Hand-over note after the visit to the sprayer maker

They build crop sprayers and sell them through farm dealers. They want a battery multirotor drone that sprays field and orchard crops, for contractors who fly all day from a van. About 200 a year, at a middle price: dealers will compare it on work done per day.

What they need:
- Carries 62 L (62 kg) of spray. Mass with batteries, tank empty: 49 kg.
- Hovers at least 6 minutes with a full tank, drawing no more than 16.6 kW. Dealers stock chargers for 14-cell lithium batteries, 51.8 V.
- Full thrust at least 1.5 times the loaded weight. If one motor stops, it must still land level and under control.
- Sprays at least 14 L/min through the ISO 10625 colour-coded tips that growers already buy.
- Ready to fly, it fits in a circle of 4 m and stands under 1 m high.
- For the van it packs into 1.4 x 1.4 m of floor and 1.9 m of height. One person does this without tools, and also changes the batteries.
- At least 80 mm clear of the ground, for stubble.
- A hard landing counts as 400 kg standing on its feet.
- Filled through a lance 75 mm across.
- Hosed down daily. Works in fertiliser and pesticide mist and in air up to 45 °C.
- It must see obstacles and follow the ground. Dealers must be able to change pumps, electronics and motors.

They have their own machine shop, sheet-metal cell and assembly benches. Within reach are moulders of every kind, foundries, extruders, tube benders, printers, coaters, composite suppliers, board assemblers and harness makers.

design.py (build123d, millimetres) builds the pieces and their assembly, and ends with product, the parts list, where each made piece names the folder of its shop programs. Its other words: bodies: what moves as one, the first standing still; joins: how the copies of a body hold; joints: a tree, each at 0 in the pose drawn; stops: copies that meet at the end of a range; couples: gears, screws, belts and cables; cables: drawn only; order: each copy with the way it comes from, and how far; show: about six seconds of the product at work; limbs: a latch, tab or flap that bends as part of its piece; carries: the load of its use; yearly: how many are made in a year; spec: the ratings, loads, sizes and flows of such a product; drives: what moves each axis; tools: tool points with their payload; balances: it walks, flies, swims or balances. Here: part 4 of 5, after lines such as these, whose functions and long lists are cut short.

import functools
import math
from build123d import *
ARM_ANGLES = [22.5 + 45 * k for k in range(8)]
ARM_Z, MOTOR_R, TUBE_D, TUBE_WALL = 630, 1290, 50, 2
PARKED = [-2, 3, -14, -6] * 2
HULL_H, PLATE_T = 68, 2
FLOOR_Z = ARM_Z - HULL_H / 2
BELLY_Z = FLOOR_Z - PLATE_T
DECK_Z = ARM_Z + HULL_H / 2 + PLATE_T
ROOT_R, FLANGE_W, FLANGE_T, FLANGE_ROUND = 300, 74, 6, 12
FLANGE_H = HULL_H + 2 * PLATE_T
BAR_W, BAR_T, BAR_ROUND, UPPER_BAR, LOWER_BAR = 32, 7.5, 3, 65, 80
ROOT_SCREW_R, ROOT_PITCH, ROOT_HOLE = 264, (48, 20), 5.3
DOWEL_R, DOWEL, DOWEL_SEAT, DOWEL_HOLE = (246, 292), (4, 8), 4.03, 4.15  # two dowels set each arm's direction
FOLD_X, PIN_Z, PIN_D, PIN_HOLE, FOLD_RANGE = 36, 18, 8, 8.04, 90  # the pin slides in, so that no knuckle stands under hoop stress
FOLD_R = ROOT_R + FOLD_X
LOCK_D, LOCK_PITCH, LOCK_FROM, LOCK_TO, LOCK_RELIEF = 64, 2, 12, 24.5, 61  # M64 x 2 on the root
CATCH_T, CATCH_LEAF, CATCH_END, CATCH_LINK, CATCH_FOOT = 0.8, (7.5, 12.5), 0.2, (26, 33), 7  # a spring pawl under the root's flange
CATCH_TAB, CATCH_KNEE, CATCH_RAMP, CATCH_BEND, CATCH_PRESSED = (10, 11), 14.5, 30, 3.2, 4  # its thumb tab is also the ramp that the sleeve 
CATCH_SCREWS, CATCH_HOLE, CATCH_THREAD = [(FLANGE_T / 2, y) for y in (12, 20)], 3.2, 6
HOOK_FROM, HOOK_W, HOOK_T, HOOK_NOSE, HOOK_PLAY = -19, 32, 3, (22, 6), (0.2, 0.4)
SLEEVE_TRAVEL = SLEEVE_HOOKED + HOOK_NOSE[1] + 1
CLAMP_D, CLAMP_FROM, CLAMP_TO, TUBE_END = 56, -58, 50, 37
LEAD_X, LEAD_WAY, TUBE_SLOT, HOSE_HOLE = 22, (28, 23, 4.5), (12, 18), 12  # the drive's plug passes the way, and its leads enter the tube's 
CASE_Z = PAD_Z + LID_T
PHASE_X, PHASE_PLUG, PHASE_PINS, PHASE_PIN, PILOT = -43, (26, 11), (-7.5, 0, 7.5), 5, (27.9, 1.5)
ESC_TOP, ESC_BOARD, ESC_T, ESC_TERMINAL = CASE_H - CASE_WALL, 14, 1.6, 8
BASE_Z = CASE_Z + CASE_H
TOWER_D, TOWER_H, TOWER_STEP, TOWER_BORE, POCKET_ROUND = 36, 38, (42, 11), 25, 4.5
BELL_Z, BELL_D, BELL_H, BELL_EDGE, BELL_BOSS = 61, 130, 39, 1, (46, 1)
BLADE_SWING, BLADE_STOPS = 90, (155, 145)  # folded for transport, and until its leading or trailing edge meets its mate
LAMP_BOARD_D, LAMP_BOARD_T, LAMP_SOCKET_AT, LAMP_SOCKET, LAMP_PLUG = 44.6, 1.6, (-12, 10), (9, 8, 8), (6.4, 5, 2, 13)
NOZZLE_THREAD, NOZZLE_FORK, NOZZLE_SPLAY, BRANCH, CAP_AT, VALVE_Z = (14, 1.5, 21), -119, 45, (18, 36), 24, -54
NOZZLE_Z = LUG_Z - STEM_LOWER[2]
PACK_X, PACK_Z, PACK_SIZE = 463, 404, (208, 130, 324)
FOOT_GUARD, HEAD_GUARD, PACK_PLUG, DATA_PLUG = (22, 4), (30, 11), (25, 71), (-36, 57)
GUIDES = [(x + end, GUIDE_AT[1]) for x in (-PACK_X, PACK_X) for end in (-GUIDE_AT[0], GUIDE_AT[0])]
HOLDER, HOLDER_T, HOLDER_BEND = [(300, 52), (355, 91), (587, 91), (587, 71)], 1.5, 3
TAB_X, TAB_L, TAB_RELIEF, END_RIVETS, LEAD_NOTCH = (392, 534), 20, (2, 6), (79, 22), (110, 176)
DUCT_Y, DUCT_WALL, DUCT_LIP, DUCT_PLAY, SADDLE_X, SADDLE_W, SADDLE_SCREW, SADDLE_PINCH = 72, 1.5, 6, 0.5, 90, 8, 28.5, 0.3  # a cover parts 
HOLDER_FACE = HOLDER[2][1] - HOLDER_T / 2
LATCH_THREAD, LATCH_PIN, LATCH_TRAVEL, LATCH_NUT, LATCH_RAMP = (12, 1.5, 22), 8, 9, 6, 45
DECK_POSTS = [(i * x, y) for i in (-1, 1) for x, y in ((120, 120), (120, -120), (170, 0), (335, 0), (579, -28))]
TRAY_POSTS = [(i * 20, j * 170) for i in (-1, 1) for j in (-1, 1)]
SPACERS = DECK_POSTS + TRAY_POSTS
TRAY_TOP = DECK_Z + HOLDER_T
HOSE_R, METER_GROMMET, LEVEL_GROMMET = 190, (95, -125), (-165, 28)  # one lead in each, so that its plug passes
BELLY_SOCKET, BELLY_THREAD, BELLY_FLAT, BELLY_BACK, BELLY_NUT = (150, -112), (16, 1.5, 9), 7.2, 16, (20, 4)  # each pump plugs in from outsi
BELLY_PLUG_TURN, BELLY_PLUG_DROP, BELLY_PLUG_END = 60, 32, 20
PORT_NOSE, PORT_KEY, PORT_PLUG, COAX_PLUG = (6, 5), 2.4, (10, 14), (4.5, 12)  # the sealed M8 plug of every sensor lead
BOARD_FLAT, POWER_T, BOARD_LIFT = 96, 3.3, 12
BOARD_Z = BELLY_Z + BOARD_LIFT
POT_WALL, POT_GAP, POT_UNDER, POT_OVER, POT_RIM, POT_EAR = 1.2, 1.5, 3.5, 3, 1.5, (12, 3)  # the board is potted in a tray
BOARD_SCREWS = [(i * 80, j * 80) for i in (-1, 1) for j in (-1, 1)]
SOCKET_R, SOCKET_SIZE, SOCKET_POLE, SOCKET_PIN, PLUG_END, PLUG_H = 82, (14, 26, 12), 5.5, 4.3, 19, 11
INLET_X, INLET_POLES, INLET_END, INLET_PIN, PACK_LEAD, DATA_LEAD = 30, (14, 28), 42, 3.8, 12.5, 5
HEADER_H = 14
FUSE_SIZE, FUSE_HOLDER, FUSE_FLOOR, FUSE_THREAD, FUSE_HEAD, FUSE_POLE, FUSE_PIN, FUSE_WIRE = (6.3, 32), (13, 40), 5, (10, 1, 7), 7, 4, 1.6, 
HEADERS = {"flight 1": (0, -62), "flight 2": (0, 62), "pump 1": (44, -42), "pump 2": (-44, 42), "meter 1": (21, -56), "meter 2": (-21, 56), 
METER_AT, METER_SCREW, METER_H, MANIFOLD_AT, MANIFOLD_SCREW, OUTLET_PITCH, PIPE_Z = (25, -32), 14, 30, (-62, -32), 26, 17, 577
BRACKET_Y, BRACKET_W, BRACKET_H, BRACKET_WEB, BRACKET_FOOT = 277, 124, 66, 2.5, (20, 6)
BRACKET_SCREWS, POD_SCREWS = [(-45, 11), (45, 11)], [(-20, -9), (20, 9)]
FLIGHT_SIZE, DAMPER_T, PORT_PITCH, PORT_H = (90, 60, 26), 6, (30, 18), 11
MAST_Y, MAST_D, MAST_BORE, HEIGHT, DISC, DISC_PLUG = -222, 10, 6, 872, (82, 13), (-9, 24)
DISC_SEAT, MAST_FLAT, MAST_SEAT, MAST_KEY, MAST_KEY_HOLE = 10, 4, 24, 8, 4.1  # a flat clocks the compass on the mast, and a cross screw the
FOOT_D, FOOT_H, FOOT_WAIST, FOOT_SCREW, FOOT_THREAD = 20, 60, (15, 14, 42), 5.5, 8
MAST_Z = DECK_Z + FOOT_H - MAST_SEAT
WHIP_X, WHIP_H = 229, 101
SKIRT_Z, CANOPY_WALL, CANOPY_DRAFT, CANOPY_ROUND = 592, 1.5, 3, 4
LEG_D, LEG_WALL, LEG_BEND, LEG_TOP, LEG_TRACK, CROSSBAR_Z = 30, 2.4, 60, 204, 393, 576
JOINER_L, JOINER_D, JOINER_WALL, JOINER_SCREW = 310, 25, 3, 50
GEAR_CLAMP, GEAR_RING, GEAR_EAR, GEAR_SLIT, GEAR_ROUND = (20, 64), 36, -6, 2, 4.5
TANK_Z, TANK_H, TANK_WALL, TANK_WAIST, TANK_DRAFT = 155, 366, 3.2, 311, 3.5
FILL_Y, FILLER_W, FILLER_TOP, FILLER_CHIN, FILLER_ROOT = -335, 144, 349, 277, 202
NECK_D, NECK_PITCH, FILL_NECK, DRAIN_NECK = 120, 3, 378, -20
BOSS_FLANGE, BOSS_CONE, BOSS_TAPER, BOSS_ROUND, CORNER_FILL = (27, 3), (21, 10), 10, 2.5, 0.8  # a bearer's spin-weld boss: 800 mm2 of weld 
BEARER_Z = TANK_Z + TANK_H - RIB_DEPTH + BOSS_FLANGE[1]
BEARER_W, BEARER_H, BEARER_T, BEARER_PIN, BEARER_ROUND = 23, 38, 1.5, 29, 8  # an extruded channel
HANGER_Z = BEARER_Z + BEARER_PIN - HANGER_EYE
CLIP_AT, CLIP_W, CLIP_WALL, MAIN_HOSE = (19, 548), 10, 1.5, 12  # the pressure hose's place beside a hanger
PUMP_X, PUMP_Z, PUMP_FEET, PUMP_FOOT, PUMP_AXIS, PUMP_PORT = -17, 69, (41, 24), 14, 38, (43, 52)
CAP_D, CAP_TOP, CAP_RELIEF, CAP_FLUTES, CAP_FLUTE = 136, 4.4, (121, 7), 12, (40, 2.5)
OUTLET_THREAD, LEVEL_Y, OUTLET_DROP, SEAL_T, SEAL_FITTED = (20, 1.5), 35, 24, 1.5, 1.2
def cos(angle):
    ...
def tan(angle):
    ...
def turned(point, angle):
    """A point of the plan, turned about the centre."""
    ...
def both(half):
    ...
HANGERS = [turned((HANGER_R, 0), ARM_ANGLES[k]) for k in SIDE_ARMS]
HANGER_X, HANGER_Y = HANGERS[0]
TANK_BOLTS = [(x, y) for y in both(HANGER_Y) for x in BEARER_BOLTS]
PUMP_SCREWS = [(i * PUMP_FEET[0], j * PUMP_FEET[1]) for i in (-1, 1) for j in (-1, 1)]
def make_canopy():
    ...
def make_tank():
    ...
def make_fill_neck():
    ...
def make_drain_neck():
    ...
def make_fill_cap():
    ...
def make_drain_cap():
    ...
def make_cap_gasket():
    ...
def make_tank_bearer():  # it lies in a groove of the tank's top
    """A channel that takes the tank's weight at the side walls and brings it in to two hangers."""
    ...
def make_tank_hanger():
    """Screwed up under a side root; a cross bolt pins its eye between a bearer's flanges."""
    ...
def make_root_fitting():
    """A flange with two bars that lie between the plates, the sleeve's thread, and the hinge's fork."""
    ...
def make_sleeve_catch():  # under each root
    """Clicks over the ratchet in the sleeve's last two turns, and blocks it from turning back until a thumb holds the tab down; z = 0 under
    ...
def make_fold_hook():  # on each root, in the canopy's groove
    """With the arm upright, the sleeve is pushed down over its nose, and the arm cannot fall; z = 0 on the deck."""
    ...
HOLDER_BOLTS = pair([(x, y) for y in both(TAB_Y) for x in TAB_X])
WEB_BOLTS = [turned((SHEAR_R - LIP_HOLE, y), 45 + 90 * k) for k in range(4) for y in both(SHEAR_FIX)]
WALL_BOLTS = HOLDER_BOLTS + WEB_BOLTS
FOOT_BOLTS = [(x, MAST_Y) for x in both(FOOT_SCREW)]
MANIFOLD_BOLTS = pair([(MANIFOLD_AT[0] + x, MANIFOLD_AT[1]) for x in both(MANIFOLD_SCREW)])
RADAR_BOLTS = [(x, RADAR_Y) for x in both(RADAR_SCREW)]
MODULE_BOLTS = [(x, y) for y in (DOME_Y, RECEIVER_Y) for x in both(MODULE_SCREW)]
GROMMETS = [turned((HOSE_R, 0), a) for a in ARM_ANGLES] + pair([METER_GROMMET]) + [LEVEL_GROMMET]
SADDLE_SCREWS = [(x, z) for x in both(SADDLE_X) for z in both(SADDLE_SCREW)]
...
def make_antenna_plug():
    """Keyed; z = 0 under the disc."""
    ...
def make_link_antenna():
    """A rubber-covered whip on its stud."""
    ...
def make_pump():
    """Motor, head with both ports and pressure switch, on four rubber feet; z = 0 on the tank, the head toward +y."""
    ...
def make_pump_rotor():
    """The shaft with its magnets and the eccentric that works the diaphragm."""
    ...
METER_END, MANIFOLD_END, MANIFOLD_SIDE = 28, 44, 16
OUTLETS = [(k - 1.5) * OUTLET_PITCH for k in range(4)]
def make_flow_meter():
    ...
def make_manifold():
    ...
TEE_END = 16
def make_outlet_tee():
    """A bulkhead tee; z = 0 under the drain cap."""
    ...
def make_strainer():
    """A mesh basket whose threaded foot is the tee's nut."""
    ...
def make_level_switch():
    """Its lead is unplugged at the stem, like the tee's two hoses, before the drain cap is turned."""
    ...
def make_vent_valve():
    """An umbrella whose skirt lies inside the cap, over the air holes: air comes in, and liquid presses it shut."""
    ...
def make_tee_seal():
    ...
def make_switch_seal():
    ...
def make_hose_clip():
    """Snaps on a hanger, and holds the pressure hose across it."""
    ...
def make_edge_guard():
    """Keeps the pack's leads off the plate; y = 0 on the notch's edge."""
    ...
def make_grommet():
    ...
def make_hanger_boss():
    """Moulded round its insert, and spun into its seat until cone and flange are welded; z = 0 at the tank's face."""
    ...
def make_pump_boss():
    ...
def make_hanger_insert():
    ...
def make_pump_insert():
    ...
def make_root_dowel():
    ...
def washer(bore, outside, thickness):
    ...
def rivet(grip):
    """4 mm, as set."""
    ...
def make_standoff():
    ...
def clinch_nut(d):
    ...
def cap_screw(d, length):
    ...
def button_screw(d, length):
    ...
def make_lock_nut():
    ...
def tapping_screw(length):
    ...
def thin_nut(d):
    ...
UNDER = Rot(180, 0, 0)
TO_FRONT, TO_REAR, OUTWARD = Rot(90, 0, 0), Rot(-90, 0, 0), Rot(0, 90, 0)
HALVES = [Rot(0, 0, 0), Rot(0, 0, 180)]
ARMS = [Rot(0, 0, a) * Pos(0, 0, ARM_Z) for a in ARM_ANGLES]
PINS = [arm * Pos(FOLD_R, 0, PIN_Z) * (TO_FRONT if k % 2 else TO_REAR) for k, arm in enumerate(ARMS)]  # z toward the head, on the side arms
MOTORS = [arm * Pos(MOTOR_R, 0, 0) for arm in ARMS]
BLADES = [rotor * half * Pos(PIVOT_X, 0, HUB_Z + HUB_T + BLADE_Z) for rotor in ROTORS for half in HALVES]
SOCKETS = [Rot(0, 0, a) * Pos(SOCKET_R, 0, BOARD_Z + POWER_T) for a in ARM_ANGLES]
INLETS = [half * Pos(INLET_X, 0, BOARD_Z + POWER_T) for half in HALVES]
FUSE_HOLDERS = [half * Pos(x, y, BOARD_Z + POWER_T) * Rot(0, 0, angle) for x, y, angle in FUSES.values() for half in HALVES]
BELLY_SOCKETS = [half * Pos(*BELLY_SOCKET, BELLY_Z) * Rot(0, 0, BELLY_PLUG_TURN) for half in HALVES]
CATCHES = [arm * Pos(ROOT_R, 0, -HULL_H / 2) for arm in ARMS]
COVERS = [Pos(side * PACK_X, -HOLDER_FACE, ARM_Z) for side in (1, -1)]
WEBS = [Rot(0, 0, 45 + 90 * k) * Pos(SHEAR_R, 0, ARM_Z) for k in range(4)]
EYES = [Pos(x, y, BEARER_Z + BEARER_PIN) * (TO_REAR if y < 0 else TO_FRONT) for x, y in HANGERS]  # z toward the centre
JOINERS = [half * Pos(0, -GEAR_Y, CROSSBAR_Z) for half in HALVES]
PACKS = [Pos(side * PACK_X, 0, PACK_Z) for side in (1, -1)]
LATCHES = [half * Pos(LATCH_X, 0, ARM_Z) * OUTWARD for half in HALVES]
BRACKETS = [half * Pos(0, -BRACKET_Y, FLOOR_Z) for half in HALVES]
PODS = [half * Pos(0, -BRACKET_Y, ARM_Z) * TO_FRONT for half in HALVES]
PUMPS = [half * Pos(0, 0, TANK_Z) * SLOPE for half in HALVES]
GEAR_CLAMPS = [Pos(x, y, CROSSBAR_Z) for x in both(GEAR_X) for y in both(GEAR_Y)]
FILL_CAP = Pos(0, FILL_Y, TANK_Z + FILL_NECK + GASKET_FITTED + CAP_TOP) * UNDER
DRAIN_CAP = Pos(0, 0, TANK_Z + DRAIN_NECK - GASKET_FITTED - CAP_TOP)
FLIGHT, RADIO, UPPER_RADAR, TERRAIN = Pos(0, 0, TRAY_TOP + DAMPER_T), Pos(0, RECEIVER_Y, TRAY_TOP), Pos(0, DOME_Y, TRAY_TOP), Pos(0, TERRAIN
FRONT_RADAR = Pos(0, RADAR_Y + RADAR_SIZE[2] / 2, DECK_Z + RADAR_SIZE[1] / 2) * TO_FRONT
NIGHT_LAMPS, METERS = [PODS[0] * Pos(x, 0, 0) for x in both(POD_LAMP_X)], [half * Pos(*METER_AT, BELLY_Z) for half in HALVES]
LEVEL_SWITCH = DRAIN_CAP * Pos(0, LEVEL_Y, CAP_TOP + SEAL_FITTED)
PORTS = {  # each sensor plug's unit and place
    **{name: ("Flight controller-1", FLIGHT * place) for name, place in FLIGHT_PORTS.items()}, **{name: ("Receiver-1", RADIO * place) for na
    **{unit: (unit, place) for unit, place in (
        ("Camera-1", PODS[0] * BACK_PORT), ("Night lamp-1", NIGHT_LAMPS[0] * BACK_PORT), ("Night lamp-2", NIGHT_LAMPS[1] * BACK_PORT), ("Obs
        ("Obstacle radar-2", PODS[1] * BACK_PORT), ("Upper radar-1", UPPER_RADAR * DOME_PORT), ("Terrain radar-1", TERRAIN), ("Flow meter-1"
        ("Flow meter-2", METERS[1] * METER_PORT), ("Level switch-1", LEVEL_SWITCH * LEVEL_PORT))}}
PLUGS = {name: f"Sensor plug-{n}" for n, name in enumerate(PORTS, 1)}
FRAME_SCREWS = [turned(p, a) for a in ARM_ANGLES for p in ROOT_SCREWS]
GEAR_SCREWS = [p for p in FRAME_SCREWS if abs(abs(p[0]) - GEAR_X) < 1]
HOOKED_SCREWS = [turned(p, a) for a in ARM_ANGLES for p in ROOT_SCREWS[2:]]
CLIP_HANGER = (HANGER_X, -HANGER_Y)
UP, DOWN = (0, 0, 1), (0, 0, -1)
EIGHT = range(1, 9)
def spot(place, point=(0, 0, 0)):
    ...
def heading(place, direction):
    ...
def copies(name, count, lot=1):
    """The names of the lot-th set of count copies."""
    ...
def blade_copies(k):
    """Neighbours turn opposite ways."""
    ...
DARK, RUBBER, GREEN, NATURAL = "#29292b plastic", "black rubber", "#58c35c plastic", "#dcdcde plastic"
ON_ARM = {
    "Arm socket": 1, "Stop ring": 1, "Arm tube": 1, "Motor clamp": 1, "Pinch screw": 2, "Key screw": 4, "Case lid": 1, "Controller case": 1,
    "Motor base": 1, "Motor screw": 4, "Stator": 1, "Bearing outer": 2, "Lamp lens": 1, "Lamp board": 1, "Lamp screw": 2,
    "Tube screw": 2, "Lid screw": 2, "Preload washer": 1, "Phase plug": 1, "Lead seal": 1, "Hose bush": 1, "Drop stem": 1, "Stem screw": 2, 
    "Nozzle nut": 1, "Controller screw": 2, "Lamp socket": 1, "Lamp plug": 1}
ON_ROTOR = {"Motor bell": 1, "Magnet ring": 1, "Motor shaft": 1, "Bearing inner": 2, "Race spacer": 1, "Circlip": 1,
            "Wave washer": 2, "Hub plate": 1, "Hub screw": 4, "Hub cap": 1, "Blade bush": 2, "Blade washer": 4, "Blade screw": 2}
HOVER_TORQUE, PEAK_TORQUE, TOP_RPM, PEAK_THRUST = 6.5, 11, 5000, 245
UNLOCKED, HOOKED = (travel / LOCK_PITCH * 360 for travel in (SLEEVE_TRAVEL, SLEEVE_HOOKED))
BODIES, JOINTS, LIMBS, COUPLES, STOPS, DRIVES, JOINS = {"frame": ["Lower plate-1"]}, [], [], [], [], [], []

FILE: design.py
for k, arm, motor in zip(EIGHT, ARMS, MOTORS):
    one = lambda name: f"{name}-{k}"
    BODIES[f"arm {k}"] = [c for name, n in ON_ARM.items() for c in copies(name, n, k)]
    BODIES[f"sleeve {k}"] = [one("Lock sleeve"), one("Lock ring")]
    BODIES[f"rotor {k}"] = [c for name, n in ON_ROTOR.items() for c in copies(name, n, k)]
    JOINTS += [
        {"name": f"fold {k}", "type": "hinge", "on": "frame", "moves": f"arm {k}", "at": spot(arm, (FOLD_R, 0, PIN_Z)), "axis": heading(arm, (0, -1, 0)),
         "range": [0, FOLD_RANGE], "after": {f"lock {k}.turn": UNLOCKED}, "holds_by": [one("Lock sleeve"), one("Fold hook")]},
        {"name": f"lock {k}", "type": "turn-slide", "on": f"arm {k}", "moves": f"sleeve {k}", "at": spot(arm, (FOLD_R, 0, 0)), "axis": heading(arm, (1, 0, 0)),
         "range": [0, SLEEVE_TRAVEL], "after": {f"catch {k}": CATCH_PRESSED}, "holds_by": [one("Sleeve catch"), one("Lock sleeve")]},
        {"name": f"rotor {k}", "type": "hinge", "on": f"arm {k}", "moves": f"rotor {k}", "at": spot(motor, (0, 0, BELL_Z)), "axis": UP}]
    LIMBS.append({"name": f"catch {k}", "of": one("Sleeve catch"), "box": [[FLANGE_T + 1, -1, -CATCH_TAB[1]], [CATCH_KNEE + CATCH_TAB[1], CATCH_LINK[0], 1]],
                  "at": spot(CATCHES[k - 1], (sum(CATCH_LEAF) / 2, CATCH_LINK[0], -CATCH_T / 2)), "axis": heading(arm, (1, 0, 0)), "range": [0, CATCH_PRESSED]})
    COUPLES.append({"follows": f"lock {k}.slide", "drive": f"lock {k}.turn", "ratio": LOCK_PITCH / 360, "between": [one("Lock sleeve"), one("Root fitting")]})
    STOPS += [{"joint": f"fold {k}", "at": end, "between": [one("Arm socket"), one("Root fitting")]} for end in (0, FOLD_RANGE)]
    STOPS += [{"joint": f"lock {k}.slide", "at": end, "between": [one("Lock sleeve"), one(stop)]} for end, stop in ((0, "Arm socket"), (SLEEVE_TRAVEL, "Stop ring"))]
    DRIVES.append({"joint": f"rotor {k}", "by": [one("Stator"), one("Magnet ring")], "rated": HOVER_TORQUE, "peak": PEAK_TORQUE, "speed": TOP_RPM * 6})
    for side, blade, place, pad in zip("ab", blade_copies(k), BLADES[2 * k - 2:], copies("Blade washer", 4, k)[1::2]):
        BODIES[f"blade {k}{side}"] = [blade]
        JOINTS.append({"name": f"blade {k}{side}", "type": "hinge", "on": f"rotor {k}", "moves": f"blade {k}{side}", "at": spot(place), "axis": UP,
                       "range": [-BLADE_STOPS[k % 2], BLADE_STOPS[1 - k % 2]], "holds_by": [pad, blade]})
    JOINS += [
        [one("Pin clip"), one("Hinge pin"), "snap"], [one("Stop ring"), one("Arm socket"), "snap"], [one("Arm tube"), one("Arm socket"), "glue"], [one("Motor clamp"), one("Arm tube"), "clamp"],
        [one("Speed controller"), one("Controller case"), "glue"], [one("Stator"), one("Motor base"), "glue"], [one("Magnet ring"), one("Motor bell"), "glue"],
        [one("Motor shaft"), one("Motor bell"), "press"], [one("Circlip"), one("Motor shaft"), "snap"], [one("Lamp board"), one("Lamp lens"), "glue"],
        [one("Drive socket"), "Power board-1", "solder"], [one("Phase plug"), one("Motor base"), "glue"], [one("Lead seal"), one("Case lid"), "snap"], [one("Hose bush"), one("Arm tube"), "snap"],
        [one("Lamp socket"), one("Lamp board"), "solder"], [one("Lamp plug"), one("Lamp socket"), "press"],
        [one("Case lid"), one("Controller case"), "glue"], *[[c, one("Root fitting"), "glue"] for c in copies("Root dowel", 2, k)], *[[c, one("Motor shaft"), "press"] for c in copies("Bearing inner", 2, k)]]

for n, pump, latch in zip((1, 2), PUMPS, LATCHES):
    BODIES[f"pump rotor {n}"], BODIES[f"latch {n}"] = [f"Pump rotor-{n}"], [f"Latch pin-{n}"]
    JOINTS += [
        {"name": f"pump {n}", "type": "hinge", "on": "frame", "moves": f"pump rotor {n}", "at": spot(pump, (0, 0, PUMP_AXIS)), "axis": heading(pump, (0, 1, 0))},
        {"name": f"latch {n}", "type": "slide", "on": "frame", "moves": f"latch {n}", "at": spot(latch), "axis": heading(latch, UP), "range": [0, LATCH_TRAVEL],
         "holds_by": [f"Latch pin-{n}", f"Latch body-{n}"]}]
    STOPS += [{"joint": f"latch {n}", "at": end, "between": [f"Latch pin-{n}", f"Latch body-{n}"]} for end in (0, LATCH_TRAVEL)]
    DRIVES.append({"joint": f"pump {n}", "by": [f"Pump-{n}", f"Pump rotor-{n}"], "rated": 0.35, "peak": 0.7, "speed": 3500 * 6})
    JOINS += [
        [f"Pack plug-{n}", f"Pack-{n}", "press"], [f"Data plug-{n}", f"Pack-{n}", "press"],  # held by their sprung contacts, and pulled by hand
        [f"Pump plug-{n}", f"Belly socket-{n}", "press"], [f"Coax plug-{n}", "Receiver-1", "press"], *[[c, "Power board-1", "solder"] for c in copies("Foot contact", 2, n) + copies("Side contact", 2, n)],
        [f"Pack-{n}", "Upper plate-1", "rests"], [f"Pack inlet-{n}", "Power board-1", "solder"], [f"Edge guard-{n}", "Lower plate-1", "glue"], [f"Hose clip-{n}", f"Tank hanger-{6 - 2 * n}", "snap"],
        *[[c, f"Landing loop-{n}", "glue"] for c in copies("Crossbar joiner", 2)], *[[c, f"Landing loop-{n}", "clamp"] for c in copies("Gear clamp", 2, 3 - n)]]

BODIES["fill cap"] = ["Fill cap-1", "Cap gasket-1", "Vent valve-1"]
JOINTS.append({"name": "fill cap", "type": "screw", "on": "frame", "moves": "fill cap", "at": spot(FILL_CAP), "axis": UP, "pitch": NECK_PITCH, "range": [0, 9 * 360], "comes_out": True})
HANGER_BOSSES = copies("Hanger boss", len(TANK_BOLTS))
JOINS += [
    ["Fill neck-1", "Tank-1", "weld"], ["Drain neck-1", "Tank-1", "weld"], ["Vent valve-1", "Fill cap-1", "snap"], ["Damper pad-1", "Avionics tray-1", "glue"], ["Flight controller-1", "Damper pad-1", "glue"],
    ["Potting-1", "Board tray-1", "glue"], ["Potting-1", "Power board-1", "glue"], ["Mast-1", "Satellite antenna-1", "glue"], ["Antenna plug-1", "Satellite antenna-1", "press"],
    *[[c, f"{wall}-{n}", "press"] for nut, wall in (("Web nut", "Shear web"), ("Holder nut", "Holder side")) for n in range(1, 5) for c in copies(nut, 2, n)],
    *[[PLUGS[name], unit, "press"] for name, (unit, _) in PORTS.items()],
    *[[c, "Lower plate-1", "press"] for c in copies("Standoff", 4) + copies("Clinch nut", 4)], *[[c, "Lower plate-1", "snap"] for c in copies("Grommet", len(GROMMETS))],
    *[[c, "Tank-1", "weld"] for c in HANGER_BOSSES + copies("Pump boss", 8)]]

# ================================================================ order of assembly
def put(names, way=None, travel=40):
    names = [names] if isinstance(names, str) else names
    return {"put": names, "from": list(way), "travel": travel} if way else {"put": names}


def group(name, *steps):
    return {"group": name, "steps": list(steps)}


def plug_in(*names, travel=PORT_NOSE[1] + 2):
    return [put(PLUGS[name], heading(PORTS[name][1], UP), travel) for name in names]


def arm_steps(k):
    out, side = heading(ARMS[k - 1], (1, 0, 0)), heading(ARMS[k - 1], (0, 1, 0))
    back, other = [-v for v in out], [-v for v in side]
    one, some = lambda name: f"{name}-{k}", lambda name: copies(name, {**ON_ARM, **ON_ROTOR}[name], k)
    bearings = [list(pair) for pair in zip(some("Bearing inner"), some("Bearing outer"))]
    return [
        # Each bearing is pressed on by its inner ring, the shaft backed at its head; the outer rings slide into the tower.
        group(f"bell {k}", put(one("Motor bell")), put(one("Magnet ring"), DOWN), put(one("Motor shaft"), UP, 60), put(bearings[1], DOWN, 45), put(one("Race spacer"), DOWN, 35)),
        group(f"motor {k}", put(one("Motor base")), put(one("Phase plug"), UP, 25), put(one("Stator"), UP), put(one("Preload washer"), UP, 15), put(f"@bell {k}", UP, 50),
              put(bearings[0], DOWN, 20), put(one("Circlip"), DOWN, 10)),
        # The controller comes with its leads and their plug, which passes the lid, the clamp, the tube and the hinge.
        group(f"lid {k}", put(one("Case lid")), put(one("Lead seal"), UP, 10)),
        group(f"case {k}", put(one("Controller case")), put(one("Speed controller"), DOWN), put(some("Controller screw"), DOWN, 25), put(f"@lid {k}", DOWN, 10), put(some("Lid screw"), DOWN, 15)),
        group(f"drive {k}", put(one("Motor clamp")), put(f"@case {k}", UP, 10), put(f"@motor {k}", UP, 25), put(some("Motor screw"), DOWN, 70)),
        group(f"lamp board {k}", put(one("Lamp board")), put([one("Lamp socket"), one("Lamp plug")], back, 10)),
        group(f"lamp {k}", put(one("Lamp lens")), put(f"@lamp board {k}", back, 20)),
        group(f"nozzle {k}", put([one("Nozzle body"), *some("Nozzle cap"), *some("Nozzle tip")]), put(one("Nozzle nut"), UP, 30)),
        group(f"sleeve {k}", put(one("Lock sleeve")), put(one("Lock ring"), out, 10)),
        group(f"tube {k}", put(one("Arm socket")), put(one("Arm tube"), out, 90), put(some("Tube screw")[0], other, 10), put(some("Tube screw")[1], side, 10)),
        put(f"@tube {k}", out, 30), put(one("Hinge pin"), heading(PINS[k - 1], UP), 40), put(one("Pin clip"), UP, 20), put(f"@sleeve {k}", out, MOTOR_R - ROOT_R + TUBE_END),
        put(one("Stop ring"), out, MOTOR_R - ROOT_R + TUBE_END), put(f"@drive {k}", out, 150),
        put(some("Key screw")[:2], other, 10), put(some("Key screw")[2:], side, 10), put(some("Pinch screw"), other, 30),
        put(f"@lamp {k}", out, 20), put(some("Lamp screw")[0], other, 10), put(some("Lamp screw")[1], side, 10),
        put(one("Hose bush"), DOWN, 20), put(one("Drop stem"), DOWN, 10), put(some("Stem screw"), DOWN, 30), put(f"@nozzle {k}", DOWN, 25)]


AHEAD, ASTERN, RIGHT, LEFT = (0, -1, 0), (0, 1, 0), (1, 0, 0), (-1, 0, 0)
LOWER_SCREWS = len(FRAME_SCREWS) - len(GEAR_SCREWS)
ROOT_SCREW_NAMES = copies("Root screw", LOWER_SCREWS + len(FRAME_SCREWS) - len(HOOKED_SCREWS))
WALL_RIVETS, END_RIVET_NAMES = copies("Wall rivet", len(WALL_BOLTS)), copies("Wall rivet", len(WALL_BOLTS) + 8)[len(WALL_BOLTS):]
ORDER = [
    put("Lower plate-1"), put(copies("Standoff", 4), DOWN, 15), put(copies("Clinch nut", 4) + copies("Grommet", len(GROMMETS)), UP, 10), put(copies("Edge guard", 2), ASTERN, 10),
    put(copies("Belly socket", 2), UP, 15), put(copies("Belly nut", 2), DOWN, 15),
    *[step for k in EIGHT for step in (group(f"root {k}", put(f"Root fitting-{k}"), put(copies("Root dowel", 2, k), DOWN, 10)), put(f"@root {k}", UP, 10))], put(ROOT_SCREW_NAMES[:LOWER_SCREWS], DOWN, 15),
    put(copies("Sleeve catch", 8), DOWN, 10), put(copies("Catch screw", 16), DOWN, 15),
    put(copies("Spacer", len(SPACERS)), UP, 10), put(copies("Spacer screw", len(SPACERS)), DOWN, 15),
    put(copies("Flow meter", 2) + copies("Manifold", 2), DOWN, 10), put(copies("Manifold screw", 4), UP, 15), put(copies("Meter screw", 4), DOWN, 40), *plug_in("Flow meter-1", "Flow meter-2"),
    group("pod", put("Nose pod-1"), put(["Camera-1", *copies("Night lamp", 2)], ASTERN, 25), put("Sensor bracket-1", ASTERN, 10), put(copies("Pod screw", 2), ASTERN, 20)),
    put("@pod", UP, 10), put(copies("Bracket screw", 2), DOWN, 15), *plug_in("Camera-1", "Night lamp-1", "Night lamp-2"),
    group("tail", put("Sensor bracket-2"), put("Obstacle radar-2", ASTERN, 10), put(copies("Module screw", 2, 4), AHEAD, 15)),
    put("@tail", UP, 10), put("Terrain radar-1", DOWN, 10), put(copies("Terrain screw", 2), DOWN, 30), *plug_in("Terrain radar-1", "Obstacle radar-2", travel=60),
    *[step for n, way in ((1, RIGHT), (2, LEFT)) for step in (
        group(f"plunger {n}", put([f"Latch body-{n}", f"Latch pin-{n}"]), put(f"Latch nut-{2 * n - 1}", [-v for v in way])),
        *[group(f"side {m}", put(f"Holder side-{m}"), put(copies("Holder nut", 2, m), DOWN, 10)) for m in (2 * n - 1, 2 * n)],
        group(f"holder {n}", put(f"Holder end-{n}"), put(f"@side {2 * n - 1}", way, 10), put(f"@side {2 * n}", way, 10), put(END_RIVET_NAMES[4 * n - 4:4 * n], way, 15),
              put(f"@plunger {n}", way), put(f"Latch nut-{2 * n}", [-v for v in way], 30)), put(f"@holder {n}", UP, 10))],
    *[step for n in range(1, 5) for step in (group(f"web {n}", put(f"Shear web-{n}"), put(copies("Web nut", 2, n), DOWN, 10)), put(f"@web {n}", UP, 10))],
    put(WALL_RIVETS, DOWN, 15), put(copies("Pack guide", 4), UP, 10), put(copies("Guide screw", 4), DOWN, 15),
    put(copies("Tank hanger", 4), DOWN, 10), put(copies("Hanger screw", 4), UP, 90), put(["Hose clip-1"], ASTERN, 20), put(["Hose clip-2"], AHEAD, 20),
    group("drain", put("Drain cap-1"), put("Tee seal-1", DOWN, 10), put("Outlet tee-1", DOWN, 20), put("Strainer-1", UP, 30),
          put("Switch seal-1", UP, 30), put("Level switch-1", UP, 40), put("Thin nut-1", DOWN, 20), put("Cap gasket-2", UP, 50)),
    group("cap", put("Fill cap-1"), put("Vent valve-1", DOWN, 40), put("Cap gasket-1", DOWN)),
    group("tank", put("Tank-1"), put("Fill neck-1", UP, 10), put("Drain neck-1", DOWN, 10), put(HANGER_BOSSES + copies("Hanger insert", len(TANK_BOLTS)), UP, 40), put(copies("Tank bearer", 2), UP, 35),
          put(copies("Bearer washer", len(TANK_BOLTS)), UP, 45), put(copies("Bearer screw", len(TANK_BOLTS)), UP, 55), put("@drain", DOWN, 50), put("@cap", UP),
          *[step for n, way in ((1, heading(PUMPS[0], UP)), (2, heading(PUMPS[1], UP))) for step in (
              put(copies("Pump boss", 4, n) + copies("Pump insert", 4, n), way, 10), put([f"Pump-{n}", f"Pump rotor-{n}"], way, 10), put(copies("Pump screw", 4, n), way, 30))]),
    group("left loop", put("Landing loop-2"), put(copies("Gear clamp", 2, 1), RIGHT, 120)),
    group("gear", put("Landing loop-1"), put(copies("Gear clamp", 2, 2), LEFT, 120), put(copies("Crossbar joiner", 2), LEFT, JOINER_L / 2 + 5), put("@left loop", LEFT, JOINER_L / 2 + 5),
          put(copies("Joiner screw", 2, 1), ASTERN, 10), put(copies("Joiner screw", 2, 2), AHEAD, 10)),
    put("@gear", DOWN, 60), put(copies("Gear screw", 8), DOWN, CROSSBAR_Z + 40), put("@tank", DOWN, CROSSBAR_Z + 40),
    *[step for n, eye in enumerate(EYES, 1) for step in (put(f"Eye bolt-{n}", heading(eye, UP), 35), put(f"Eye nut-{n}", heading(eye, DOWN), 15))],
    *[{"put": [f"Pump plug-{n}"], "path": [[0, 0, -15], [side * 220, -side * 66, 0]]} for n, side in ((1, 1), (2, -1))], *plug_in("Level switch-1"),
    group("deck", put("Upper plate-1"), put(["Obstacle radar-1", "Mast foot-1", *copies("Link antenna", 2)], UP, 15), put([*copies("Module screw", 2, 3), *copies("Foot screw", 2), *copies("Antenna nut", 2)], DOWN, 15)),
    put("@deck", UP, 40), put(copies("Fold hook", 8), UP, 10),
    put(ROOT_SCREW_NAMES[LOWER_SCREWS:] + copies("Hook screw", 16) + copies("Spacer screw", len(SPACERS + DECK_POSTS))[len(SPACERS):] + copies("Web screw", 8) + copies("Holder screw", 8), UP, 15),
    group("board", put("Power board-1"), *[put([f"Drive socket-{k}", f"Drive plug-{k}"], UP, 10) for k in EIGHT], put(copies("Pack inlet", 2), UP, 10),
          *[put([f"Fuse holder-{n}", f"Foot contact-{n}", f"Side contact-{n}"], UP, 10) for n in range(1, 5)]),
    group("module", put("Board tray-1"), put("@board", UP, 15), {**put("Potting-1"), "in_place": "poured"}),
    put("@module", UP, 80), put(copies("Board screw", 4), UP, 80), put(copies("Converter fuse", 2) + copies("Pump fuse", 2), UP, 40), put(copies("Fuse cap", 4), UP, 15),
    # The packs' leads are laid in the lower plate's open notches; each cover then comes down the pack's shaft and closes over them.
    *[{"put": [cover], "path": [[0, 60, 0], [0, 0, 90]]} for cover in copies("Lead cover", 2)], put(copies("Cover screw", 8), AHEAD, 12),
    *[step for k in EIGHT for step in arm_steps(k)],
    group("tray", put("Avionics tray-1"), put(["Damper pad-1", "Upper radar-1", "Receiver-1"], UP, 10), put("Flight controller-1", UP, 10), put(copies("Module screw", 4), DOWN, 25)),
    put("@tray", UP, 30), put(copies("Tray screw", 4), UP, 15),

    *plug_in(*FLIGHT_PORTS, *RADIO_PORTS, "Obstacle radar-1", "Upper radar-1"), put("Coax plug-1", RIGHT, 5), put("Coax plug-2", LEFT, 5),
    put("Canopy-1", UP, 190), put(copies("Canopy screw", 8), UP, 15),
    group("mast", put("Mast-1"), put("Satellite antenna-1", UP, 20)), put("@mast", UP, 30), put("Mast screw-1", AHEAD, 15), put("Antenna plug-1", DOWN, 15),
    put(copies("Hub plate", 8), UP, 10), put(copies("Hub screw", 32), UP, 20), put(copies("Blade bush", 16), UP, 10), put(copies("Blade washer", 32)[::2], UP, 20),
    put(copies("CCW blade", 8) + copies("CW blade", 8), UP, 30), put(copies("Blade washer", 32)[1::2], UP, 10), put(copies("Wave washer", 16), UP, 10), put(copies("Hub cap", 8), UP, 10), put(copies("Blade screw", 16), UP, 35),
    *[{**put(f"Pack-{n}", UP, 290), "aside": {f"Latch pin-{n}": [side * LATCH_TRAVEL, 0, 0]}} for n, side in ((1, 1), (2, -1))],
    put(copies("Pack plug", 2) + copies("Data plug", 2), AHEAD, 20),
]

# ================================================================ cables and hoses
def run(d, finish, corners, radius=None, place=Pos(), body=lambda point: "frame"):
    """A cable along straight lines between corners, each rounded to a little over three diameters."""
    radius, corners = radius or 3.2 * d, [Vector(c) for c in corners]
    ways = [(b - a).normalized() for a, b in zip(corners, corners[1:])]
    stations = [(corners[0], ways[0])]
    for corner, before, after in zip(corners[1:], ways, ways[1:]):
        half = before.get_angle(after) / 2
        reach = radius * tan(half)
        stations.append((corner - before * reach, before))
        if half > 15:
            stations.append((corner + (after - before).normalized() * (radius / cos(half) - radius), (before + after).normalized()))
        stations.append((corner + after * reach, after))
    stations.append((corners[-1], ways[-1]))
    stations = [s for s, last in zip(stations, [None, *stations]) if not last or (s[0] - last[0]).length > 1]
    return {"d": d, "finish": finish, "through": [[body(p), spot(place, p), heading(place, w)] for p, w in stations]}


RED, HOSE = "#c0281e plastic", "#5d7474 plastic"
BOARD_TOP = BOARD_Z + POWER_T
HEADER_Z = BOARD_TOP + HEADER_H
HOSE_Z, WIRE_Z, CROSS_Z = 570, 586, 640
PORT_Z = TRAY_TOP + DAMPER_T + PORT_H


def header(name, z=HEADER_Z):
    return (*HEADERS[name], z)


def tail(name, beyond=0):
    """Where a lead leaves its sensor plug."""
    return tuple(spot(PORTS[name][1], (0, 0, PORT_PLUG[1] + beyond)))


def into(name, straight):
    return [tail(name, straight), tail(name)]


def slack(y, z):
    """Leads and hose lie in waves in the tube, and pay out some 50 mm as the arm folds."""
    return [(FOLD_R + 175 + 52 * n, y + 12 * (-1) ** n * (0 < n < 13), z) for n in range(14)]


def arm_cables(k):
    """From the centre, under the hinge pin and along the tube; in the arm's own coordinates."""
    style = {"place": ARMS[k - 1], "body": lambda p: "frame" if p.X < FOLD_R else f"arm {k}"}
    lead, esc, plug = MOTOR_R + LEAD_X, CASE_Z + ESC_TERMINAL, BOARD_TOP + SOCKET_SIZE[2] + PLUG_H / 2 - ARM_Z
    cables = [run(5, finish, [(SOCKET_R + PLUG_END, side * SOCKET_POLE, plug), (150, side * SOCKET_POLE, plug), (185, side * 12, -3), (ROOT_R - 10, side * 12, -3), (ROOT_R + 5, side * 11, -2),
                              (FOLD_R + 40, side * 11, -2), (FOLD_R + 120, side * SOCKET_POLE, 9), *slack(side * SOCKET_POLE, 9), (lead, side * SOCKET_POLE, 9), (lead, side * SOCKET_POLE, esc)], **style)
              for side, finish in ((1, RED), (-1, RUBBER))]
    cables.append(run(3, "#d8d8d8 plastic", [(SOCKET_R + PLUG_END, 0, plug), (140, 0, plug), (165, 0, 3), (FOLD_R + 40, 0, 3), (FOLD_R + 120, 0, 15), *slack(0, 15), (lead - 6, 0, 15), (lead - 6, 0, esc)], **style))
    y, z = LAMP_SOCKET_AT  # a loop in the tube lets the lamp come 100 mm out to be unplugged
    cables.append(run(2.5, RUBBER, [(lead + 6, 0, esc), (lead + 6, 0, -z), (lead - 14, y, -z), (MOTOR_R - 30, y, -z), (MOTOR_R - 30, y, z), (MOTOR_R + CLAMP_TO - LAMP_BOARD_T - LAMP_PLUG[3], y, z)], **style))
    cables += [run(PHASE_LEAD, finish, [(MOTOR_R + PHASE_X, y, esc + 1), (MOTOR_R + PHASE_X, y, BASE_Z + TOWER_STEP[1] - 1)], **style) for y, finish in zip(PHASE_PINS, (RED, RUBBER, "#2f55c0 plastic"))]
    front = k > 4
    outlet = MANIFOLD_AT[0] + OUTLETS[(k - 1) % 4]
    feed = [(outlet, MANIFOLD_AT[1] - MANIFOLD_SIDE, PIPE_Z), (outlet, (-80, -100, -125, -82)[(k - 1) % 4], PIPE_Z - 4)]
    feed = [turned((x, y, z - ARM_Z), (0 if front else 180) - ARM_ANGLES[k - 1]) for x, y, z in feed]
    riser = [(HOSE_R, 0, HOSE_Z - ARM_Z), (HOSE_R, 0, -9), (ROOT_R - 20, 0, -9), (ROOT_R + 10, 0, -14), (FOLD_R + 40, 0, -14), (FOLD_R + 130, 0, 1), *slack(0, 1), (MOTOR_R, 0, 1), (MOTOR_R, 0, NOZZLE_Z + NOZZLE_THREAD[2])]
    return cables + [run(8, HOSE, feed + riser, 24.5, **style)]


def circuit_cables(n):
    """One pump with its hoses, its meter and their leads; the second lies half a turn round."""
    style = {"place": HALVES[n - 1]}
    port = lambda x: tuple(spot(PUMPS[0], (x, PUMP_PORT[1], PUMP_AXIS)))
    tee, (_, port_y, port_z) = DRAIN_CAP.position.Z - OUTLET_DROP, port(0)
    meter_x, meter_y = METER_AT
    clip_y, clip_z = CLIP_HANGER[1] + CLIP_AT[0], CLIP_AT[1]
    flank = [(250, port_y, port_z - 4), (302, -140, 275), (309, -115, 400), (301, -90, 501), (250, clip_y, clip_z), (180, clip_y, clip_z)]
    elbow = [tuple(spot(BELLY_SOCKETS[0], (x, 0, -BELLY_PLUG_DROP))) for x in (BELLY_PLUG_END + 6, BELLY_PLUG_END)]
    home = lambda name, over: [turned(header(f"{name} {n}", z), 180 * (n - 1)) for z in (over, HEADER_Z)]
    motor = [tuple(spot(PUMPS[0], (x, 0, 26))) for x in (26, 90)]
    return [
        run(MAIN_HOSE, HOSE, [(-TEE_END, 0, tee), (-50, 0, tee), (-112, -97, 160), (-138, port_y + 10, port_z - 8), port(-75), port(-PUMP_PORT[0])], 36.5, **style),
        run(MAIN_HOSE, HOSE, [port(PUMP_PORT[0]), port(110), *flank, (122, meter_y, clip_z), (86, meter_y, PIPE_Z), (meter_x + METER_END, meter_y, PIPE_Z)], 36.5, **style),
        run(MAIN_HOSE, HOSE, [(meter_x - METER_END, meter_y, PIPE_Z), (MANIFOLD_AT[0] + MANIFOLD_END, meter_y, PIPE_Z)], **style),
        run(4.5, RUBBER, [*motor, (150, port_y + 10, port_z - 3), (248, port_y + 10, port_z - 4), (300, -129, 275), (307, -105, 400), (299, -79, 499), (250, clip_y + 11, clip_z), (185, clip_y + 11, clip_z + 12), *elbow], **style),
        run(4.5, RUBBER, [(*BELLY_SOCKET, BELLY_Z + BELLY_BACK), (*BELLY_SOCKET, CROSS_Z), (92, -40, CROSS_Z), (70, -37, CROSS_Z), *home("pump", CROSS_Z)], **style),
        run(3, RUBBER, [*into("Flow meter-1", 40)[::-1], (*METER_GROMMET, WIRE_Z - 6), (*METER_GROMMET, CROSS_Z - 5), *home("meter", CROSS_Z - 5)], **style),
    ]


def pack_cables(side):
    """Up the pack's face and in behind the lead cover, along the holder's wall through the cover's saddle, and in between the plates."""
    face, plug_top, duct = -PACK_SIZE[1] / 2 - 8, PACK_Z + PACK_PLUG[1] + 25, -DUCT_Y - DUCT_WALL - PACK_LEAD / 2 - 0.7
    saddle, knee = side * (PACK_X - SADDLE_X + SADDLE_W), side * (HOLDER[1][0] + 3)
    rise = lambda x, start, z: [(x, face, start), (x, face, start + 15), (x, duct, BELLY_Z - 30), (x, duct, z)]
    cables = []
    for pole, z in zip((-7, 7), POWER_LEADS_Z):
        wall = PACK_LEAD / 2 - HOLDER_FACE
        cables.append(run(PACK_LEAD, "#1a1a1c plastic", [*rise(side * (PACK_X + pole) + PACK_PLUG[0], plug_top, z), (saddle, wall, z), (knee, wall, z), (side * 262, -13, z), (side * 160, -13, z),
                                                         (side * 115, 0, z), (side * (INLET_X + INLET_END), 0, z)], 38))
    z, wall = DATA_LEADS_Z[side], DATA_LEAD / 2 - HOLDER_FACE
    return cables + [run(DATA_LEAD, "#1a1a1c plastic", [*rise(side * PACK_X + DATA_PLUG[0], PACK_Z + DATA_PLUG[1] + 10, z), (saddle, wall, z), (knee, wall, z), (side * 280, -32, z), (side * 235, -32, z),
                                                        (side * 195, -34, 646), (side * 125, -62, 646), (side * 125, -62, PORT_Z), *into("right pack" if side > 0 else "left pack", 45)])]


def sensor_cables():
    top, under, radio, plug = PORT_Z, DECK_Z - 14, TRAY_TOP + RADIO_PORT, HEIGHT - DISC[1] - 14
    out = lambda name, straight: into(name, straight)[::-1]
    wires = [
        (5, [header("flight 1"), header("flight 1", CROSS_Z), (72, -84, CROSS_Z), (72, -84, top), *into("flight 1", 23)]),
        (5, [header("flight 2"), header("flight 2", CROSS_Z), (-62, 84, CROSS_Z), (-62, 84, top), *into("flight 2", 22)]),
        (3, [header("radar supply"), header("radar supply", CROSS_Z), (*tail("radar supply", 12)[:2], DECK_Z - 4), *into("radar supply", 12)]),
        (3.5, [(DISC_PLUG[0], MAST_Y + DISC_PLUG[1], plug), (DISC_PLUG[0], MAST_Y + DISC_PLUG[1], plug - 12), (0, MAST_Y + 9, plug - 45), (0, MAST_Y + 9, plug - 85), (0, MAST_Y + 16, plug - 112),
               (0, MAST_Y + 16, top + 7), (-44, -140, top + 7), (-44, -85, top + 4), *into("satellite", 20)]),
        (4, [*out("link", 18), (*tail("link", 18)[:2], top + 24), (*tail("radio", 24)[:2], top + 28), *into("radio", 24)]),
        (4, [*out("Upper radar-1", 15), (*tail("Upper radar-1", 15)[:1], *tail("upper radar", 18)[1:]), *into("upper radar", 18)]),
        (3, [*out("Obstacle radar-1", 7), (22, MAST_Y - 1, top), (20, -160, top), (44, -130, top + 6), (44, -85, top + 4), *into("front radar", 20)]),
        (3, [*out("Obstacle radar-2", 45), (45, 185, CROSS_Z), (88, 80, CROSS_Z), (88, 80, top), *into("rear radar", 29)]),
        (3, [*out("Terrain radar-1", 10), (-45, 185, CROSS_Z), (-88, 80, CROSS_Z), (-88, 80, top), *into("terrain radar", 29)]),
        (3, [*out("Camera-1", 16), (36, -195, CROSS_Z), (70, -127, CROSS_Z), (70, -127, radio), *into("video", 13)]),
        (3, [*out("Level switch-1", 10), (-20, 68, 98), (-60, 100, 135), (-170, 172, 232), (-246, 168, 236), (-299, 122, 275), (-305, 98, 400), (-298, 72, 498), (-250, 49, 543), (-200, 38, 560),
             (*LEVEL_GROMMET, 570), (*LEVEL_GROMMET, 650), (-125, 24, 650), (-125, 24, top), *into("level", 36)]),
    ]
    for n, side, coax in zip((1, 2), (-1, 1), COAX_PORTS[::-1]):
        nose = (HEADERS["nose"][0] + side * 2, HEADERS["nose"][1])
        wires.append((2.5, [*out(f"Night lamp-{n}", 28), (side * 5, -195, 636), (side * 5, -110, 636), (*nose, 636), (*nose, HEADER_Z)]))
        end = spot(RADIO * coax, (0, 0, COAX_PLUG[1]))
        wires.append((2.5, [(side * WHIP_X, 0, DECK_Z - 9), (side * WHIP_X, 0, under - 7), (side * 200, -22, under + 5), (side * 135, -32, under + 5), (side * 90, end[1], under + 5), (side * 90, end[1], radio), end]))
    return [run(d, RUBBER, corners) for d, corners in wires]


# Rails
#   51.8 V (58.8 V full), 330 A in full-load hover and 730 A at the peak: both packs in parallel, each fused inside, by its 400 A plug and two 35 mm2 leads to a 400 A inlet
#     on the potted power board, which clamps surges. The packs' 2.3 kWh give 7 minutes of full-load hover.
#   12 V A, B and C, 1.67 A each: three converters for 18 to 75 V, which ride through the sag of flat or cold packs. A and C lie behind one 3.15 A fuse, B behind the other.
#     A and B each feed one of the flight controller's two inputs (1.15 A), and either carries it alone, with radio, camera, terrain radar (12 V) and satellite antenna (5 V).
#     B also feeds the flow meters (0.03 A), each through a resettable fuse. C feeds the front, rear and upper radars (0.67 A) and, through a resettable fuse, the nose lamps (0.5 A).
#   The four fuses on the battery bus are ceramic cartridges that break 10 kA (the packs can drive about 4 kA). Their sealed holders stand out of the potting, and are reached with the canopy off.
# Loads
#   Rotor motors 1-8, 40 A in hover and 90 A peak: the phase plug in the 120 A controller under each; its two 6 mm2 leads and its throttle lead end in one drive plug.
#   Arm lamps 1-8: a twin lead from the controller's 12 V output to the lamp plug. The motors have no brakes or encoders.
#   Pumps 1-2, 3 A and 6 A peak: 15 A sockets "pump" behind 10 A fuses (supply and speed signal), and on to the 16 A belly sockets, where the pumps plug in.
#   Flow meters: sockets "meter". Nose lamps: socket "nose". All are sealed and latch.
#   Flight controller: sockets "flight 1" and "flight 2", each with one 12 V rail, the throttles of two opposite pairs of rotors, a pump's speed and a meter's pulses.
#     Socket "radar supply" brings rail C to its three obstacle radar sockets. Its twelve sockets take these three leads, both packs' data plugs, the level switch, the four radars, the satellite antenna and the radio.
#   Lamps, camera, radars, meters and level switch each have a socket; the sensor plug, 10 across, passes every hole and grommet on its lead's way.
#   Radio: the camera's lead and a coaxial lead to each whip. Stop: the radio cuts all throttles, and pulling both pack plugs isolates the aircraft.
CABLES = [c for k in EIGHT for c in arm_cables(k)] + circuit_cables(1) + circuit_cables(2) + pack_cables(1) + pack_cables(-1) + sensor_cables()

# ================================================================ show
def every(joint, value):
    return {joint.format(k): value for k in EIGHT}


SWUNG_IN = {f"blade {k}{side}": way * BLADE_SWING - PARKED[k - 1] for k in EIGHT for side, way in (("a", 1), ("b", -1))}
SHOW = [
    {"move": {**{f"rotor {k}": 1080 if k % 2 else -1080 for k in EIGHT}, "pump 1": 1440, "pump 2": 1440}, "seconds": 3, "steady": True},
    {"move": every("catch {}", CATCH_PRESSED), "seconds": 0.2},
    {"move": {**every("lock {}.turn", UNLOCKED), **SWUNG_IN}, "seconds": 1},
    {"move": every("fold {}", FOLD_RANGE), "seconds": 1.5},
    {"move": every("lock {}.turn", HOOKED), "seconds": 0.4},
    {"move": every("lock {}.turn", UNLOCKED), "seconds": 0.4},
    {"move": every("fold {}", 0), "seconds": 1.2},
    {"move": {**every("lock {}.turn", 0), **dict.fromkeys(SWUNG_IN, 0)}, "seconds": 0.8},
    {"move": every("catch {}", 0), "seconds": 0.2},
]

if __name__ == "__main__":
    assembly = Compound(children=[
        Pos(0, 0, BELLY_Z) * make_lower_plate(),  # Lower plate-1
        Pos(0, 0, DECK_Z - PLATE_T) * make_upper_plate(),  # Upper plate-1
        *[arm * Pos(ROOT_R, 0, 0) * make_root_fitting() for arm in ARMS],  # Root fitting
        *[Pos(x, y, BELLY_Z) * UNDER * button_screw(5, 10) for x, y in FRAME_SCREWS if (x, y) not in GEAR_SCREWS],  # Root screw
        *[Pos(x, y, DECK_Z) * button_screw(5, 10) for x, y in FRAME_SCREWS if (x, y) not in HOOKED_SCREWS],  # Root screw
        *[arm * Pos(r, 0, BELLY_Z - ARM_Z) * make_root_dowel() for arm in ARMS for r in DOWEL_R],  # Root dowel
        *[place * make_sleeve_catch() for place in CATCHES],  # Sleeve catch
        *[place * Pos(x, y, -CATCH_T) * UNDER * button_screw(3, 6) for place in CATCHES for x, y in CATCH_SCREWS],  # Catch screw
        *[arm * Pos(ROOT_R, 0, FLANGE_H / 2) * make_fold_hook() for arm in ARMS],  # Fold hook
        *[Pos(x, y, DECK_Z + HOOK_T) * button_screw(5, 12) for x, y in HOOKED_SCREWS],  # Hook screw
        *[Pos(x, y, FLOOR_Z) * make_spacer() for x, y in SPACERS],  # Spacer
        *[Pos(x, y, BELLY_Z) * UNDER * button_screw(4, 10) for x, y in SPACERS],  # Spacer screw
        *[Pos(x, y, DECK_Z) * button_screw(4, 10) for x, y in DECK_POSTS],  # Spacer screw
        *[place * make_shear_web() for place in WEBS],  # Shear web
        *[Pos(x, y, DECK_Z - PLATE_T - HOLDER_T) * UNDER * clinch_nut(4) for x, y in WEB_BOLTS],  # Web nut
        *[Pos(x, y, DECK_Z) * button_screw(4, 8) for x, y in WEB_BOLTS],  # Web screw
        Pos(0, 0, DECK_Z) * make_avionics_tray(),  # Avionics tray-1
        *[Pos(x, y, TRAY_TOP) * button_screw(4, 12) for x, y in TRAY_POSTS],  # Tray screw
        *[Pos(x, y, BELLY_Z) * make_grommet() for x, y in GROMMETS],  # Grommet
        *[Pos(x, y, BELLY_Z) * make_standoff() for x, y in BOARD_SCREWS],  # Standoff
        Pos(0, 0, BOARD_Z) * make_power_board(),  # Power board-1
        Pos(0, 0, BOARD_Z) * make_board_tray(),  # Board tray-1
        Pos(0, 0, BOARD_Z) * make_potting(),  # Potting-1
        *[Pos(x, y, BOARD_Z + POT_EAR[1]) * button_screw(3, 8) for x, y in BOARD_SCREWS],  # Board screw
        *[place * make_drive_socket() for place in SOCKETS],  # Drive socket
        *[place * make_drive_plug() for place in SOCKETS],  # Drive plug
        *[place * make_pack_inlet() for place in INLETS],  # Pack inlet
        *[place * make_fuse_holder() for place in FUSE_HOLDERS],  # Fuse holder
        *[place * make_foot_contact() for place in FUSE_HOLDERS],  # Foot contact
        *[place * make_side_contact() for place in FUSE_HOLDERS],  # Side contact
        *[place * Pos(0, 0, FUSE_FLOOR) * make_fuse() for place in FUSE_HOLDERS[:2]],  # Converter fuse
        *[place * Pos(0, 0, FUSE_FLOOR) * make_fuse() for place in FUSE_HOLDERS[2:]],  # Pump fuse
        *[place * Pos(0, 0, FUSE_HOLDER[1]) * make_fuse_cap() for place in FUSE_HOLDERS],  # Fuse cap
        *[place * make_belly_socket() for place in BELLY_SOCKETS],  # Belly socket
        *[place * make_belly_nut() for place in BELLY_SOCKETS],  # Belly nut
        *[place * make_pump_plug() for place in BELLY_SOCKETS],  # Pump plug
        *[place * make_sensor_plug() for _, place in PORTS.values()],  # Sensor plug
        *[RADIO * place * make_coax_plug() for place in COAX_PORTS],  # Coax plug
        *[half * Pos(0, 0, ARM_Z) * Rot(flip, 0, 0) * make_holder_side() for half in HALVES for flip in (180, 0)],  # Holder side
        *[Pos(x, y, DECK_Z - PLATE_T - HOLDER_T) * UNDER * clinch_nut(3) for x, y in HOLDER_BOLTS],  # Holder nut
        *[Pos(x, y, DECK_Z) * button_screw(3, 6) for x, y in HOLDER_BOLTS],  # Holder screw
        *[Pos(x, y, BELLY_Z) * UNDER * rivet(PLATE_T + HOLDER_T) for x, y in WALL_BOLTS],  # Wall rivet
        *[place * Pos(z, y, HOLDER_T) * rivet(PLATE_T + HOLDER_T) for place in LATCHES for z in both(END_RIVETS[1]) for y in both(END_RIVETS[0])],  # Wall rivet
        *[Pos(x, y, FLOOR_Z) * make_pack_guide() for x, y in GUIDES],  # Pack guide
        *[Pos(x, y, BELLY_Z) * UNDER * button_screw(5, 12) for x, y in GUIDES],  # Guide screw
        *[place * Pos(0, 0, -PLATE_T) * make_holder_end() for place in LATCHES],  # Holder end
        *[place * make_latch_body() for place in LATCHES],  # Latch body
        *[place * make_latch_pin() for place in LATCHES],  # Latch pin
        *[place * Pos(0, 0, z) * thin_nut(12) for place in LATCHES for z in (0, -PLATE_T - LATCH_NUT)],  # Latch nut
        *[Pos(side * PACK_X, -LEAD_NOTCH[1] / 2, BELLY_Z) * make_edge_guard() for side in (1, -1)],  # Edge guard
        *[place * make_lead_cover() for place in COVERS],  # Lead cover
        *[place * Pos(x, -HOLDER_T, z) * TO_FRONT * tapping_screw(9.5) for place in COVERS for x, z in SADDLE_SCREWS],  # Cover screw
        *[place * make_pack() for place in PACKS],  # Pack
        *[place * Pos(PACK_PLUG[0], -PACK_SIZE[1] / 2, PACK_PLUG[1]) * make_pack_plug() for place in PACKS],  # Pack plug
        *[place * Pos(DATA_PLUG[0], -PACK_SIZE[1] / 2, DATA_PLUG[1]) * make_data_plug() for place in PACKS],  # Data plug
        *[place * make_sensor_bracket() for place in BRACKETS],  # Sensor bracket
        *[BRACKETS[0] * Pos(x, y, -PLATE_T) * UNDER * button_screw(4, 8) for x, y in BRACKET_SCREWS],  # Bracket screw
        *[BRACKETS[1] * Pos(x, y, -PLATE_T - TERRAIN_EAR) * UNDER * button_screw(4, 12) for x, y in BRACKET_SCREWS],  # Terrain screw
        TERRAIN * make_terrain_radar(),  # Terrain radar-1
        PODS[0] * make_nose_pod(),  # Nose pod-1
        PODS[0] * make_camera(),  # Camera-1
        *[place * make_night_lamp() for place in NIGHT_LAMPS],  # Night lamp
        *[PODS[0] * Pos(x, y, -BRACKET_WEB) * UNDER * tapping_screw(13) for x, y in POD_SCREWS],  # Pod screw
        FRONT_RADAR * make_obstacle_radar(),  # Obstacle radar-1
        PODS[1] * make_obstacle_radar(),  # Obstacle radar-2
        UPPER_RADAR * make_upper_radar(),  # Upper radar-1
        RADIO * make_receiver(),  # Receiver-1
        *[Pos(x, y, DECK_Z) * UNDER * button_screw(3, 8) for x, y in MODULE_BOLTS],  # Module screw
        *[Pos(x, y, DECK_Z - PLATE_T) * UNDER * button_screw(3, 8) for x, y in RADAR_BOLTS],  # Module screw
        *[PODS[1] * Pos(x, y, -BRACKET_WEB) * UNDER * button_screw(3, 8) for x, y in POD_SCREWS],  # Module screw
        Pos(0, 0, TRAY_TOP) * make_damper_pad(),  # Damper pad-1
        FLIGHT * make_flight_controller(),  # Flight controller-1
        Pos(0, MAST_Y, DECK_Z) * make_mast_foot(),  # Mast foot-1
        *[Pos(x, y, DECK_Z - PLATE_T) * UNDER * button_screw(4, 8) for x, y in FOOT_BOLTS],  # Foot screw
        Pos(0, MAST_Y, MAST_Z) * make_mast(),  # Mast-1
        Pos(0, MAST_Y - FOOT_D / 2, DECK_Z + FOOT_H - MAST_KEY) * TO_FRONT * button_screw(4, 8),  # Mast screw-1
        Pos(0, MAST_Y, HEIGHT - DISC[1]) * Pos(DISC_PLUG) * make_antenna_plug(),  # Antenna plug-1
        Pos(0, MAST_Y, HEIGHT - DISC[1]) * make_satellite_antenna(),  # Satellite antenna-1
        *[Pos(x, 0, DECK_Z) * make_link_antenna() for x in both(WHIP_X)],  # Link antenna
        *[Pos(x, 0, DECK_Z - PLATE_T) * UNDER * thin_nut(6) for x in both(WHIP_X)],  # Antenna nut
        Pos(0, 0, SKIRT_Z) * make_canopy(),  # Canopy-1
        *[Pos(*turned((ROOT_SCREW_R, 0), a), DECK_Z + CANOPY_WALL) * button_screw(4, 12) for a in ARM_ANGLES],  # Canopy screw

        *[half * Pos(0, 0, CROSSBAR_Z) * make_landing_loop() for half in HALVES],  # Landing loop
        *[place * make_crossbar_joiner() for place in JOINERS],  # Crossbar joiner
        *[place * Pos(x, LEG_D / 2, 0) * TO_REAR * button_screw(5, 6) for place in JOINERS for x in both(JOINER_SCREW)],  # Joiner screw
        *[place * make_gear_clamp() for place in GEAR_CLAMPS],  # Gear clamp
        *[Pos(x, y, CROSSBAR_Z + GEAR_EAR) * UNDER * cap_screw(5, 35) for x, y in GEAR_SCREWS],  # Gear screw
        Pos(0, 0, TANK_Z) * make_tank(),  # Tank-1
        Pos(0, FILL_Y, TANK_Z + FILLER_TOP) * make_fill_neck(),  # Fill neck-1
        Pos(0, 0, TANK_Z) * UNDER * make_drain_neck(),  # Drain neck-1
        *[Pos(x, y, BEARER_Z - BOSS_FLANGE[1]) * make_hanger_boss() for x, y in TANK_BOLTS],  # Hanger boss
        *[Pos(x, y, BEARER_Z - BOSS_FLANGE[1]) * make_hanger_insert() for x, y in TANK_BOLTS],  # Hanger insert
        *[Pos(0, y, BEARER_Z) * make_tank_bearer() for y in both(HANGER_Y)],  # Tank bearer
        *[Pos(x, y, BEARER_Z + BEARER_T) * washer(6.4, 18, 1.6) for x, y in TANK_BOLTS],  # Bearer washer
        *[Pos(x, y, BEARER_Z + BEARER_T + 1.6) * button_screw(6, 12) for x, y in TANK_BOLTS],  # Bearer screw
        *[eye * Pos(0, 0, BEARER_W / 2) * cap_screw(6, 35) for eye in EYES],  # Eye bolt
        *[eye * UNDER * Pos(0, 0, BEARER_W / 2) * make_lock_nut() for eye in EYES],  # Eye nut
        *[Pos(x, y, HANGER_Z) * make_tank_hanger() for x, y in HANGERS],  # Tank hanger
        *[half * Pos(*CLIP_HANGER, CLIP_AT[1]) * make_hose_clip() for half in HALVES],  # Hose clip
        *[Pos(x, y, FLOOR_Z + BAR_T) * cap_screw(8, 25) for x, y in HANGERS],  # Hanger screw
        FILL_CAP * make_fill_cap(),  # Fill cap-1
        FILL_CAP * make_vent_valve(),  # Vent valve-1
        DRAIN_CAP * make_drain_cap(),  # Drain cap-1
        *[cap * Pos(0, 0, CAP_TOP) * make_cap_gasket() for cap in (FILL_CAP, DRAIN_CAP)],  # Cap gasket
        DRAIN_CAP * make_outlet_tee(),  # Outlet tee-1
        DRAIN_CAP * Pos(0, 0, CAP_TOP) * make_strainer(),  # Strainer-1
        DRAIN_CAP * UNDER * make_tee_seal(),  # Tee seal-1
        DRAIN_CAP * Pos(0, LEVEL_Y, CAP_TOP) * make_switch_seal(),  # Switch seal-1
        LEVEL_SWITCH * make_level_switch(),  # Level switch-1
        DRAIN_CAP * Pos(0, LEVEL_Y, 0) * UNDER * thin_nut(10),  # Thin nut-1
        *[place * make_pump() for place in PUMPS],  # Pump
        *[place * Pos(0, 0, PUMP_AXIS) * TO_REAR * make_pump_rotor() for place in PUMPS],  # Pump rotor
        *[place * Pos(p) * make_pump_boss() for place in PUMPS for p in PUMP_SCREWS],  # Pump boss
        *[place * Pos(p) * make_pump_insert() for place in PUMPS for p in PUMP_SCREWS],  # Pump insert
        *[place * Pos(*p, PUMP_FOOT) * cap_screw(4, 12) for place in PUMPS for p in PUMP_SCREWS],  # Pump screw
        *[place * make_flow_meter() for place in METERS],  # Flow meter
        *[half * Pos(*MANIFOLD_AT, BELLY_Z) * make_manifold() for half in HALVES],  # Manifold
        *[Pos(x, y, FLOOR_Z) * button_screw(4, 8) for x, y in MANIFOLD_BOLTS],  # Manifold screw
